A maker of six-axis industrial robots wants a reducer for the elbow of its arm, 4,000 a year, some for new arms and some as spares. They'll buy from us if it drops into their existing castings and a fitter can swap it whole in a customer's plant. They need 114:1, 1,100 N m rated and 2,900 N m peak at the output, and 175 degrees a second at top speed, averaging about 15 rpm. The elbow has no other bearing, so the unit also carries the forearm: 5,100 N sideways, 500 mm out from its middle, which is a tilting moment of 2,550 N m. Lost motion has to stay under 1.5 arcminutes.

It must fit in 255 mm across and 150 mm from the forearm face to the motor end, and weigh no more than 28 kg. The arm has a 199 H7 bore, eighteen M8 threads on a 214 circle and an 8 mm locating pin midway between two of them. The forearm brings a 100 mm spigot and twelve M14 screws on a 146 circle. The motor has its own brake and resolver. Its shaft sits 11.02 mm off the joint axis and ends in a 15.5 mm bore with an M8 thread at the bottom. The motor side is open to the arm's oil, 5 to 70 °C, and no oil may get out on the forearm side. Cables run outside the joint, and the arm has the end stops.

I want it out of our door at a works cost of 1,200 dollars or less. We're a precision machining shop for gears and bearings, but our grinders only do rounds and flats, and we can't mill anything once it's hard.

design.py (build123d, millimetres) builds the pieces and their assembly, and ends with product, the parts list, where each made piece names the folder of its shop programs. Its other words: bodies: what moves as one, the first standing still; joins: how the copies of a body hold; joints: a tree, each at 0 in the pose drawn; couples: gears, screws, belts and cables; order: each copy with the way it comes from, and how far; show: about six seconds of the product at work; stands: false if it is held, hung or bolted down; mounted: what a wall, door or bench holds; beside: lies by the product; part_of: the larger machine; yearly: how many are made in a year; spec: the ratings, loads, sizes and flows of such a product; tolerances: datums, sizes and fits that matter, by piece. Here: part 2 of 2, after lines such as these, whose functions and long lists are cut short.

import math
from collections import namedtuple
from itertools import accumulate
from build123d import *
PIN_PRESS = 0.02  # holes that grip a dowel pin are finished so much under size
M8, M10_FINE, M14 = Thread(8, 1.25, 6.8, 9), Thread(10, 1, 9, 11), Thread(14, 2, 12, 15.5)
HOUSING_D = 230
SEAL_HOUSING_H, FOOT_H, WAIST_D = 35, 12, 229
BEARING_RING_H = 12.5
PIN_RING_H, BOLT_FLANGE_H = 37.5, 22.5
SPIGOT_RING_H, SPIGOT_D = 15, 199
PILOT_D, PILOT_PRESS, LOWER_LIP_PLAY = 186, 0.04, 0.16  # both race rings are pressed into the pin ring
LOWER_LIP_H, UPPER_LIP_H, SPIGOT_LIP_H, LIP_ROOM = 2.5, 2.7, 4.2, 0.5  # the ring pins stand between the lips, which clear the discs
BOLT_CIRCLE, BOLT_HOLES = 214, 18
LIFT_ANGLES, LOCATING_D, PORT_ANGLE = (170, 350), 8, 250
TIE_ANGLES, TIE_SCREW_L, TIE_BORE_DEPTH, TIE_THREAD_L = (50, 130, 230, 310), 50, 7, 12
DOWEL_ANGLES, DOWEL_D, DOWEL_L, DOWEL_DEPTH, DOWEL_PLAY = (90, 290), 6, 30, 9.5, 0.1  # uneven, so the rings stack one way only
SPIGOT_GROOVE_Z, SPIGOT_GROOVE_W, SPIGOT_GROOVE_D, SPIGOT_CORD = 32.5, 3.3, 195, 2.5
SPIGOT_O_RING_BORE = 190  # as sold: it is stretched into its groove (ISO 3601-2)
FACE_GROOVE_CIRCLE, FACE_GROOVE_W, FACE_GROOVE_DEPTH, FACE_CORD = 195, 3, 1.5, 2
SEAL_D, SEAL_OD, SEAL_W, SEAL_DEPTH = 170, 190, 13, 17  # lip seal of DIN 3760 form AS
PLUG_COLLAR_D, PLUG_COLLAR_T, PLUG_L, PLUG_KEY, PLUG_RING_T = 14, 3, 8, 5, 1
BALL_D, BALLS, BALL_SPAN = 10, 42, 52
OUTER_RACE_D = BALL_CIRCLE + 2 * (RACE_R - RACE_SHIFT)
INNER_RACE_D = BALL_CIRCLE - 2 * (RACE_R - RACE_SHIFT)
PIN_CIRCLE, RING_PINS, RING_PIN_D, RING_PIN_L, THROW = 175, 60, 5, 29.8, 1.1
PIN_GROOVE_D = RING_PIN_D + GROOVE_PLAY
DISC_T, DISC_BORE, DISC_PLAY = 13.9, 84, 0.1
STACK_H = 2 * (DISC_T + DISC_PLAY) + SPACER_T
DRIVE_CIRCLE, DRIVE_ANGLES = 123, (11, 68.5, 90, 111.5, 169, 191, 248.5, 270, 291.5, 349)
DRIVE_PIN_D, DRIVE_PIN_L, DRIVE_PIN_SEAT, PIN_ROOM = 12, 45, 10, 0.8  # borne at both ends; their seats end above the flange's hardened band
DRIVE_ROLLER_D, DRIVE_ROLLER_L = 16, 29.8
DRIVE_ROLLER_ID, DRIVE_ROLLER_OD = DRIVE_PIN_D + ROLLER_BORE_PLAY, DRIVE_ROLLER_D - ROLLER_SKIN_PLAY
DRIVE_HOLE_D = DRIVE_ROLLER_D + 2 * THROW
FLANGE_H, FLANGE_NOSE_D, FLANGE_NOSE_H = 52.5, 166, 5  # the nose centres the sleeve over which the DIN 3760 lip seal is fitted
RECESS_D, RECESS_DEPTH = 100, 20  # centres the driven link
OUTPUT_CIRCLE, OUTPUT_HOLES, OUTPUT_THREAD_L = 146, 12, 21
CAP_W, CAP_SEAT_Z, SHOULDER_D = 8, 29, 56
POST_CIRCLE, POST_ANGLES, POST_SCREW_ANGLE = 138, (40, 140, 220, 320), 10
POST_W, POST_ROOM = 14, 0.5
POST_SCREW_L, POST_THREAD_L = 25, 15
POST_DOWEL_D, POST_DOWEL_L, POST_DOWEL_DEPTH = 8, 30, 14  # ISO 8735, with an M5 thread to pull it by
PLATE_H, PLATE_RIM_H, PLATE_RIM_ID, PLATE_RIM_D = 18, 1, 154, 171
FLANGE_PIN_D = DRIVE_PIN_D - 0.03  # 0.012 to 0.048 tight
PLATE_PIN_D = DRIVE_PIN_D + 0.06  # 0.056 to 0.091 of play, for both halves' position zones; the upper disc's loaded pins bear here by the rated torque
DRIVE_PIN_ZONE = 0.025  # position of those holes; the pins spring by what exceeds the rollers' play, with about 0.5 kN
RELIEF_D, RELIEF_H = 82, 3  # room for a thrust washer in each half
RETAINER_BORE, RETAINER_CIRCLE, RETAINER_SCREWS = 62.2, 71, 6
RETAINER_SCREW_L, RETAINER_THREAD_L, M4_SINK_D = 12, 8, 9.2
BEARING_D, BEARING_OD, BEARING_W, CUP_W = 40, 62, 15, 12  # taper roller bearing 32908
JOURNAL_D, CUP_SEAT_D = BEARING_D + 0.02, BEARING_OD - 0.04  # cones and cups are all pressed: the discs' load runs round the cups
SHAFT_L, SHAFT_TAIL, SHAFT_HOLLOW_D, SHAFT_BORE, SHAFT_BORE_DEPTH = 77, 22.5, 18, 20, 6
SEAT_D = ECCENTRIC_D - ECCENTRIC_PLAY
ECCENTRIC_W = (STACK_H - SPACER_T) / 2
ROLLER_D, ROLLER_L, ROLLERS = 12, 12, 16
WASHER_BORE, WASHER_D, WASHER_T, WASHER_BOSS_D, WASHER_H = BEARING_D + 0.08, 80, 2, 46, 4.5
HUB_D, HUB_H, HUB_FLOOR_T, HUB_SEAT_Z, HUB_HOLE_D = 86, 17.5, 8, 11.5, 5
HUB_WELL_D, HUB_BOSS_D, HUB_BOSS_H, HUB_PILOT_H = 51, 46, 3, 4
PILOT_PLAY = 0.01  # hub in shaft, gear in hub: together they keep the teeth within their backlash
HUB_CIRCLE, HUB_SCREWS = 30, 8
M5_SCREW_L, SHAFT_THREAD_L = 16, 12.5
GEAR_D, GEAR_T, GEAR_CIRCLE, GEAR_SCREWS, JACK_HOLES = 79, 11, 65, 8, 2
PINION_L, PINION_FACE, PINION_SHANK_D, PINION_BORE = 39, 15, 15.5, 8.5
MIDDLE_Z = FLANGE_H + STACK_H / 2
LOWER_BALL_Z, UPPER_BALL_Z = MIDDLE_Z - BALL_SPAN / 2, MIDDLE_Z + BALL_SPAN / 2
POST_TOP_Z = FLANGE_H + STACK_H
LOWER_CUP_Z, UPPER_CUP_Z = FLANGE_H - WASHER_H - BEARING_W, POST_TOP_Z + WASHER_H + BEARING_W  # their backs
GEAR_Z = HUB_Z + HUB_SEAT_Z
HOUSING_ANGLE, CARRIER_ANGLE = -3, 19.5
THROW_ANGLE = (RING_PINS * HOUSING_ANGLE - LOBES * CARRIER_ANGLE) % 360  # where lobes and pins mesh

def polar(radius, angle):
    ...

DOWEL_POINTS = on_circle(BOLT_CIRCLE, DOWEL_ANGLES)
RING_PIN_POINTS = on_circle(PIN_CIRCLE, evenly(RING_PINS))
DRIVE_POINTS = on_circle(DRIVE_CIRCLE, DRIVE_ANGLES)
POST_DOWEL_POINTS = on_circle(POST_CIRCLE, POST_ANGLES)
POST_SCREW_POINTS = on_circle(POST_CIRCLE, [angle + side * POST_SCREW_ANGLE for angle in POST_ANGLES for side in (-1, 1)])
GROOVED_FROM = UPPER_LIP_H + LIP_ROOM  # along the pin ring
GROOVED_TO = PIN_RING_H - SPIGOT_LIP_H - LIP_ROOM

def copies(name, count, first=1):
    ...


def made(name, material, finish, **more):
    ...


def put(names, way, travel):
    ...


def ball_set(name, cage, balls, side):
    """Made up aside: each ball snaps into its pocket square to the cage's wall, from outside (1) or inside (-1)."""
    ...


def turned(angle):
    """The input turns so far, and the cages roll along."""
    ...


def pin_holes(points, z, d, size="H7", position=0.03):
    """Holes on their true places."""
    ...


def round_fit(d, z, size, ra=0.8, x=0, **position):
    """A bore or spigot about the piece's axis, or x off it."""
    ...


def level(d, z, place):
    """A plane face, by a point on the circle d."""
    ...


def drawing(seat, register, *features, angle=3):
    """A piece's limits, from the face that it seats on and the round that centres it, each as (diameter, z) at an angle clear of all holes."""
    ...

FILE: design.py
RING_RUN_OUT = 0.012  # all run-outs at their worst exceed the play by 0.015: an elastic preload of under 3 kN a disc, which bears 13 at work
UP, DOWN = [0, 0, 1], [0, 0, -1]
ORANGE = "#ee7a22 paint"
SHAFT_BEARING = {"bought": "taper roller bearing 32908, 40 x 62 x 15, C 34 kN, C0 47 kN", "material": "bearing steel", "finish": "ground steel"}
HARD_PIN = {"material": "hardened steel, 60 HRC", "finish": "ground steel"}
LOWER_BALLS, UPPER_BALLS = copies("Main bearing ball", BALLS), copies("Main bearing ball", BALLS, BALLS + 1)
LOWER_ROLLERS, UPPER_ROLLERS = copies("Eccentric roller", ROLLERS), copies("Eccentric roller", ROLLERS, ROLLERS + 1)
DRIVE_PINS, DRIVE_ROLLERS = copies("Drive pin", len(DRIVE_ANGLES)), copies("Drive roller", len(DRIVE_ANGLES))
CARRIER_SCREWS, CARRIER_DOWELS = copies("Carrier screw, thread lock", len(POST_SCREW_POINTS)), copies("Carrier dowel", len(POST_ANGLES))
SEATED_PIN = f"Ring pin-{round((THROW_ANGLE - HOUSING_ANGLE) * RING_PINS / 360) + 1}"  # the one deepest in a valley of the lower disc
HOUSING_DOWELS = copies("Housing dowel", len(DOWEL_ANGLES))

product = {
    "name": "Robot joint reducer, cycloidal, 114:1",
    "yearly": 4000,
    "part_of": "industrial robot arm",
    "pieces": {
        **made("Pin ring", "alloy steel 42CrMo4", ORANGE, inside="steel"),  # only the three rings' outer wall is painted: faces and spigot are masked
        **made("Bearing ring", "bearing steel 100Cr6", ORANGE, inside="ground steel"),
        **made("Seal housing", "steel C45", ORANGE, inside="steel"),
        **made("Preload shim", "spring steel", "steel"),
        **made("Spigot ring", "bearing steel 100Cr6", "ground steel"),
        **made("Ball cage", "PA6-GF30", "#1c1410 plastic"),
        **made("Output flange", "alloy steel 42CrMo4", "steel"),
        **made("Carrier plate", "alloy steel 42CrMo4", "steel"),
        **made("Drive pin", "bearing steel 100Cr6", "ground steel"),
        **made("Drive roller", "bearing steel 100Cr6", "ground steel"),
        **made("End shim", "spring steel", "steel"),
        **made("Bearing retainer", "steel C45", "steel"),
        **made("Cycloid disc", "bearing steel 100Cr6", "ground steel"),
        **made("Disc spacer", "spring steel", "steel"),
        **made("Eccentric shaft", "case-hardening steel 16MnCr5", "ground steel"),
        **made("Roller cage", "PA6-GF30", "#1c1410 plastic"),
        **made("Thrust washer", "bearing steel 100Cr6", "ground steel"),
        **made("Input hub", "steel C45", "steel"),
        **made("Internal gear", "alloy steel 42CrMo4", "ground steel"),
        **made("Pinion", "case-hardening steel 16MnCr5", "ground steel"),
        "Main bearing ball": {"bought": f"BALL {BALL_D}"},
        "Ring pin": {"bought": f"needle roller DIN 5402 {RING_PIN_D} x {RING_PIN_L}, grade G2, sorted", **HARD_PIN, "grams": 4.6},
        "Eccentric roller": {"bought": f"cylindrical roller DIN 5402 {ROLLER_D} x {ROLLER_L}, sorted", **HARD_PIN, "grams": 10.6},
        "Housing dowel": {"bought": f"hardened dowel pin {DOWEL_D} m6 x {DOWEL_L}, steel, ISO 8734", **HARD_PIN, "grams": 6.6},
        "Carrier dowel": {"bought": f"hardened dowel pin {POST_DOWEL_D} m6 x {POST_DOWEL_L} with pulling thread, steel, ISO 8735", **HARD_PIN, "grams": 10},
        "Shaft bearing cup": {**SHAFT_BEARING, "grams": 54},
        "Shaft bearing cone": {**SHAFT_BEARING, "grams": 107},
        # Cap screws are class 12.9, on degreased faces: the hub's eight, at 9.5 N m, grip with over three times the 56 N m peak
        "Housing screw, thread lock": {"bought": f"ISO4762 M6x{TIE_SCREW_L}", "finish": "blackened steel"},
        "Carrier screw, thread lock": {"bought": f"ISO4762 M6x{POST_SCREW_L}", "finish": "blackened steel"},
        "Hub screw, thread lock": {"bought": f"ISO4762 M5x{M5_SCREW_L}", "finish": "blackened steel"},
        "Gear screw, thread lock": {"bought": f"ISO4762 M5x{M5_SCREW_L}", "finish": "blackened steel"},
        "Retainer screw, thread lock": {"bought": f"ISO10642 M4x{RETAINER_SCREW_L}", "finish": "blackened steel"},
        "Lip seal": {"bought": f"rotary shaft seal {SEAL_D} x {SEAL_OD} x {SEAL_W}, type AS, FKM", "material": "rubber FKM", "finish": "brown rubber", "grams": 170},
        "Centre cap": {"bought": f"sealing end cap {BEARING_OD} x {CAP_W}, rubber-covered steel, NBR", "material": "rubber NBR", "finish": "black rubber", "grams": 28},
        "Housing O-ring": {"bought": f"ORING {FACE_GROOVE_CIRCLE - FACE_CORD}x{FACE_CORD}", "material": "rubber NBR"},
        "Spigot O-ring": {"bought": f"ORING {SPIGOT_O_RING_BORE}x{SPIGOT_CORD}", "material": "rubber NBR"},
        "Oil plug": {"bought": "screw plug DIN908 M10x1, steel, hexagon socket 5", "material": "mild steel S235", "finish": ORANGE, "grams": 7.3,
                     "threads": [{"male": True, "d": M10_FINE.d, "pitch": M10_FINE.pitch, "from": [0, 0, -1.5 * M10_FINE.pitch], "to": [0, 0, -PLUG_L]}]},
        "Plug sealing ring": {"bought": "flat sealing ring DIN 7603 10 x 14 x 1, copper, for M10", "material": "copper, annealed", "finish": "copper", "grams": 0.64},
    },
    # Balls, rollers, ring pins and drive rollers each spin on their own axis, and the disc spacer floats: they are listed with what guides them
    "bodies": {
        "housing": ["Pin ring-1"],
        "carrier": ["Output flange-1", "Preload shim-1", "Carrier plate-1", *CARRIER_SCREWS, *CARRIER_DOWELS, *DRIVE_PINS, *DRIVE_ROLLERS, "Centre cap-1", "Bearing retainer-1",
                    *copies("Retainer screw, thread lock", RETAINER_SCREWS), *copies("Shaft bearing cup", 2), "End shim-1"],
        "shaft": ["Eccentric shaft-1", *copies("Thrust washer", 2), *copies("Shaft bearing cone", 2), "Input hub-1",
                  *copies("Hub screw, thread lock", HUB_SCREWS), "Internal gear-1", *copies("Gear screw, thread lock", GEAR_SCREWS)],
        "lower balls": ["Ball cage-1", *LOWER_BALLS],
        "upper balls": ["Ball cage-2", *UPPER_BALLS],
        "lower rollers": ["Roller cage-1", *LOWER_ROLLERS],
        "upper rollers": ["Roller cage-2", *UPPER_ROLLERS],
        "lower disc": ["Cycloid disc-1"],
        "upper disc": ["Cycloid disc-2"],
    },
    "joins": [
        ["Spigot ring-1", "Pin ring-1", "press"],
        ["Bearing ring-1", "Pin ring-1", "press"],
        *[[ball, "Ball cage-1", "snap"] for ball in LOWER_BALLS],
        *[[ball, "Ball cage-2", "snap"] for ball in UPPER_BALLS],
        ["Lip seal-1", "Seal housing-1", "press"],
        ["Centre cap-1", "Output flange-1", "press"],
        *[[dowel, "Pin ring-1", "press"] for dowel in HOUSING_DOWELS],
        *[[pin, "Output flange-1", "press"] for pin in DRIVE_PINS + CARRIER_DOWELS],
        *[[dowel, "Carrier plate-1", "press"] for dowel in CARRIER_DOWELS],
        *[[cone, "Eccentric shaft-1", "press"] for cone in copies("Shaft bearing cone", 2)],
        ["Shaft bearing cup-1", "Output flange-1", "press"],
        ["Shaft bearing cup-2", "Carrier plate-1", "press"],
    ],
    "joints": [
        # The output is endless and can be driven backwards: the arm limits it to +75 and -180 degrees, and its motor's brake holds it
        {"name": "output", "type": "hinge", "on": "housing", "moves": "carrier", "at": [0, 0, MIDDLE_Z], "axis": UP},
        {"name": "input", "type": "hinge", "on": "carrier", "moves": "shaft", "at": [0, 0, MIDDLE_Z], "axis": UP},
        {"name": "lower disc", "type": "hinge", "on": "shaft", "moves": "lower disc", "at": [*polar(THROW, THROW_ANGLE), MIDDLE_Z - STACK_H / 4], "axis": UP},
        {"name": "upper disc", "type": "hinge", "on": "shaft", "moves": "upper disc", "at": [*polar(-THROW, THROW_ANGLE), MIDDLE_Z + STACK_H / 4], "axis": UP},
        {"name": "lower balls", "type": "hinge", "on": "housing", "moves": "lower balls", "at": [0, 0, LOWER_BALL_Z], "axis": UP},
        {"name": "upper balls", "type": "hinge", "on": "housing", "moves": "upper balls", "at": [0, 0, UPPER_BALL_Z], "axis": UP},
        {"name": "lower rollers", "type": "hinge", "on": "shaft", "moves": "lower rollers", "at": [*polar(THROW, THROW_ANGLE), MIDDLE_Z - STACK_H / 4], "axis": UP},
        {"name": "upper rollers", "type": "hinge", "on": "shaft", "moves": "upper rollers", "at": [*polar(-THROW, THROW_ANGLE), MIDDLE_Z + STACK_H / 4], "axis": UP},
    ],
    "couples": [
        {"follows": "lower disc", "drive": "input", "ratio": -1, "between": ["Cycloid disc-1", "Drive roller-1"]},
        {"follows": "upper disc", "drive": "input", "ratio": -1, "between": ["Cycloid disc-2", "Drive roller-1"]},
        {"follows": "output", "drive": "input", "ratio": -1 / RING_PINS, "between": ["Cycloid disc-1", SEATED_PIN]},
    ],
    "order": [  # grease holds the ring pins in their grooves and the rollers in their combs
        {"put": ["Output flange-1"]},
        put("Shaft bearing cup-1", UP, 25),
        put(DRIVE_PINS, UP, 60),
        ball_set("lower ball set", "Ball cage-1", LOWER_BALLS, 1),
        put("@lower ball set", UP, 60),
        {"group": "housing", "steps": [
            {"put": ["Pin ring-1"]},
            put(HOUSING_DOWELS, DOWN, 20),
            put("Housing O-ring-2", DOWN, 30),
            put("Bearing ring-1", DOWN, 30),
            put("Housing O-ring-1", DOWN, 20),
            put("Seal housing-1", DOWN, 20),
            put(copies("Housing screw, thread lock", len(TIE_ANGLES)), DOWN, 70),
        ]},
        put("@housing", UP, 100),
        put(copies("Ring pin", RING_PINS), UP, 40),
        put(DRIVE_ROLLERS, UP, 40),
        put("Cycloid disc-1", UP, 40),
        put("Disc spacer-1", UP, 30),
        {"group": "shaft", "steps": [
            {"put": ["Eccentric shaft-1"]},
            {"group": "lower set", "steps": [{"put": ["Roller cage-1"]}, put(LOWER_ROLLERS, UP, 15)]},
            put("@lower set", DOWN, 40),
            {"group": "upper set", "steps": [{"put": ["Roller cage-2"]}, put(UPPER_ROLLERS, DOWN, 15)]},
            put("@upper set", UP, 40),
            put("Thrust washer-1", DOWN, 30),
            put("Thrust washer-2", UP, 30),
            put("Shaft bearing cone-1", DOWN, 25),
            put("Shaft bearing cone-2", UP, 25),
        ]},
        put("@shaft", UP, 70),
        put("Cycloid disc-2", UP, 45),
        put("Spigot ring-1", UP, 30),
        ball_set("upper ball set", "Ball cage-2", UPPER_BALLS, -1),
        put("@upper ball set", UP, 25),
        put("Preload shim-1", UP, 25),  # gauged from the plate's stand-off on its balls
        put("Carrier plate-1", UP, 30),
        put(CARRIER_SCREWS, UP, 40),  # the bearings' drag is checked here, while these screws alone free the shim
        put(CARRIER_DOWELS, UP, 40),
        put("Shaft bearing cup-2", UP, 25),  # pressed to just short of home; its stand-off and the shaft's end play give the shim, and the retainer draws it home
        put("End shim-1", UP, 10),
        put("Bearing retainer-1", UP, 15),
        put(copies("Retainer screw, thread lock", RETAINER_SCREWS), UP, 20),
        put("Input hub-1", UP, 15),
        put(copies("Hub screw, thread lock", HUB_SCREWS), UP, 35),
        put("Internal gear-1", UP, 15),
        put(copies("Gear screw, thread lock", GEAR_SCREWS), UP, 25),
        put("Lip seal-1", DOWN, 25),
        put("Centre cap-1", DOWN, 35),
        put("Plug sealing ring-1", [*polar(1, HOUSING_ANGLE + PORT_ANGLE), 0], 10),
        put("Oil plug-1", [*polar(1, HOUSING_ANGLE + PORT_ANGLE), 0], 15),
        put("Spigot O-ring-1", UP, 55),
        put("Pinion-1", UP, 45),  # packed loose: its shank is pressed into the shaft of the arm's motor
    ],
    "show": [
        {"move": turned(720), "seconds": 2, "steady": True},
        {"move": turned(-75 * RING_PINS), "seconds": 1.5},
        {"move": turned(180 * RING_PINS), "seconds": 3},
    ],
    "beside": ["Pinion-1"],
    "stands": False,
    "mounted": ["Pin ring-1"],
    "spec": {
        "size": [HOUSING_D, None, GEAR_Z + GEAR_T],
        "grams": 23000,
        "rpm": 1720,  # of the eccentric shaft, at 175 degrees a second
        "celsius": [5, 70],  # it shares the arm's oil bath
        "mates": [["Pin ring-1", f"PCD {BOLT_CIRCLE}"], ["Output flange-1", f"PCD {OUTPUT_CIRCLE}"]],
        "loads": [{"joint": "output", "newton_metres": 2900},
                  {"on": "Output flange-1", "newtons": 5100, "way": [1, 0, 0], "at": [0, 0, MIDDLE_Z - 500]}],  # tilting moment of 2550 N m
    },
    # Each raceway is ground by one dressed wheel with the land beside it, whose limits hold for it too; in height it lies within 0.02.
    # The lobes keep within 0.004 of their profile, about the bore; the ten drive holes, and the sixty grooves, are alike within 0.002.
    # The grooves' position needs a jig borer or an indexing grinder: at a machining centre's 0.025, the most loaded ring pin bears twice as much
    "tolerances": {
        "Pin ring": drawing((BOLT_CIRCLE - 10, 0), (PILOT_D, GROOVED_FROM / 2),
                            round_fit(PILOT_D, GROOVED_FROM / 2, "H5"), round_fit(PILOT_D, GROOVED_TO + 2, "H5", position=RING_RUN_OUT),
                            round_fit(SPIGOT_D, BOLT_FLANGE_H + 4, "h7", position=0.05), level(PILOT_D + 6, PIN_RING_H, 0.01),
                            *pin_holes(RING_PIN_POINTS, PIN_RING_H / 2, PIN_GROOVE_D, "JS5", 0.005), *pin_holes(DOWEL_POINTS, 4, DOWEL_D - PIN_PRESS)),
        "Bearing ring": drawing((BOLT_CIRCLE - 10, BEARING_RING_H), (PILOT_D + PILOT_PRESS, BEARING_RING_H + UPPER_LIP_H / 2),
                                round_fit(PILOT_D + PILOT_PRESS, BEARING_RING_H + UPPER_LIP_H / 2, "js5"), round_fit(OUTER_RACE_D, 0, "JS5", 0.2, position=RING_RUN_OUT),
                                *pin_holes(DOWEL_POINTS, BEARING_RING_H / 2, DOWEL_D + DOWEL_PLAY, "H9", 0.06)),
        "Spigot ring": drawing((PILOT_D + 6, 0), (PILOT_D + PILOT_PRESS, -SPIGOT_LIP_H / 2),
                               round_fit(PILOT_D + PILOT_PRESS, -SPIGOT_LIP_H / 2, "js5"), round_fit(OUTER_RACE_D, SPIGOT_RING_H - 4, "JS5", 0.2, position=RING_RUN_OUT),
                               round_fit(SPIGOT_D, SPIGOT_RING_H / 2, "h7", position=0.03)),
        "Seal housing": drawing((BOLT_CIRCLE + 10, SEAL_HOUSING_H), (PILOT_D, SEAL_HOUSING_H - 2),
                                round_fit(PILOT_D, SEAL_HOUSING_H - 2, "H8"), round_fit(SEAL_OD, SEAL_DEPTH / 2, "H8"),
                                *pin_holes(DOWEL_POINTS, SEAL_HOUSING_H - 4, DOWEL_D + DOWEL_PLAY)),
        "Output flange": drawing((POST_CIRCLE + POST_W - 2, POST_TOP_Z), (CUP_SEAT_D, LOWER_CUP_Z + CUP_W / 2),
                                 round_fit(CUP_SEAT_D, LOWER_CUP_Z + CUP_W / 2, "H6"), round_fit(INNER_RACE_D, FLANGE_H - 4, "js5", 0.2, position=RING_RUN_OUT),
                                 round_fit(SEAL_D, SEAL_DEPTH, "h8", 0.4, position=0.03), round_fit(BEARING_OD, CAP_SEAT_Z - CAP_W / 2, "H8"),
                                 round_fit(RECESS_D, RECESS_DEPTH / 2, "H7", position=0.05), level(RELIEF_D + 10, FLANGE_H, 0.02),
                                 *pin_holes(POST_DOWEL_POINTS, POST_TOP_Z - 4, POST_DOWEL_D - PIN_PRESS),
                                 *pin_holes(DRIVE_POINTS, FLANGE_H - 4, FLANGE_PIN_D, "JS8", DRIVE_PIN_ZONE), angle=POST_ANGLES[0]),
        "Carrier plate": drawing((RELIEF_D + 10, 0), (CUP_SEAT_D, PLATE_H / 2),
                                 round_fit(CUP_SEAT_D, PLATE_H / 2, "H6"), round_fit(INNER_RACE_D, 5, "js5", 0.2, position=RING_RUN_OUT),
                                 *pin_holes(POST_DOWEL_POINTS, 4, POST_DOWEL_D - PIN_PRESS), *pin_holes(DRIVE_POINTS, 3, PLATE_PIN_D, "H8", DRIVE_PIN_ZONE)),
        "Cycloid disc": drawing((DISC_BORE + 8, 0), (DISC_BORE, DISC_T / 2),
                                round_fit(DISC_BORE, DISC_T / 2, "JS5", 0.2), level(DISC_BORE + 8, DISC_T, 0.01),
                                *pin_holes(DRIVE_POINTS, DISC_T / 2, DRIVE_HOLE_D, "JS5", 0.005)),
        "Drive pin": drawing((0, 0), (DRIVE_PIN_D, DRIVE_PIN_L / 2), round_fit(DRIVE_PIN_D, DRIVE_PIN_L / 2, "js5", 0.2)),
        "Drive roller": drawing((DRIVE_PIN_D + 2, 0), (DRIVE_ROLLER_ID, DRIVE_ROLLER_L / 2),
                                round_fit(DRIVE_ROLLER_ID, DRIVE_ROLLER_L / 2, "JS5", 0.2), round_fit(DRIVE_ROLLER_OD, DRIVE_ROLLER_L / 2, "js5", 0.2, position=0.008)),
        "Eccentric shaft": drawing((WASHER_BOSS_D, SHAFT_TAIL), (JOURNAL_D, SHAFT_TAIL / 2),
                                   round_fit(JOURNAL_D, SHAFT_TAIL / 2, "h5", 0.4), round_fit(JOURNAL_D, SHAFT_L - 15, "h5", 0.4, position=0.004),
                                   round_fit(SEAT_D, SHAFT_TAIL + ECCENTRIC_W / 2, "js5", 0.2, THROW, position=0.004),
                                   round_fit(SEAT_D, SHAFT_TAIL + STACK_H - ECCENTRIC_W / 2, "js5", 0.2, -THROW, position=0.004),
                                   round_fit(SHAFT_BORE, SHAFT_L - SHAFT_BORE_DEPTH / 2, "H6", position=0.01)),
        "Input hub": drawing((HUB_BOSS_D - 4, -HUB_BOSS_H), (SHAFT_BORE - PILOT_PLAY, -HUB_BOSS_H - HUB_PILOT_H / 2),
                             round_fit(SHAFT_BORE - PILOT_PLAY, -HUB_BOSS_H - HUB_PILOT_H / 2, "h6"), round_fit(GEAR_D, HUB_SEAT_Z + 3, "H7", position=0.02)),
        "Internal gear": drawing((GEAR_D - 4, 0), (GEAR_D - PILOT_PLAY, GEAR_T / 2), round_fit(GEAR_D - PILOT_PLAY, GEAR_T / 2, "h6")),
        "Pinion": drawing((PINION_SHANK_D - 3, PINION_L), (PINION_SHANK_D, PINION_L - 10), round_fit(PINION_SHANK_D, PINION_L - 10, "h5", 0.4)),
        "together": [["Output flange", "Carrier plate"]],  # screwed together, they are reamed for the dowels in one pass, and stay a marked pair
    },
}
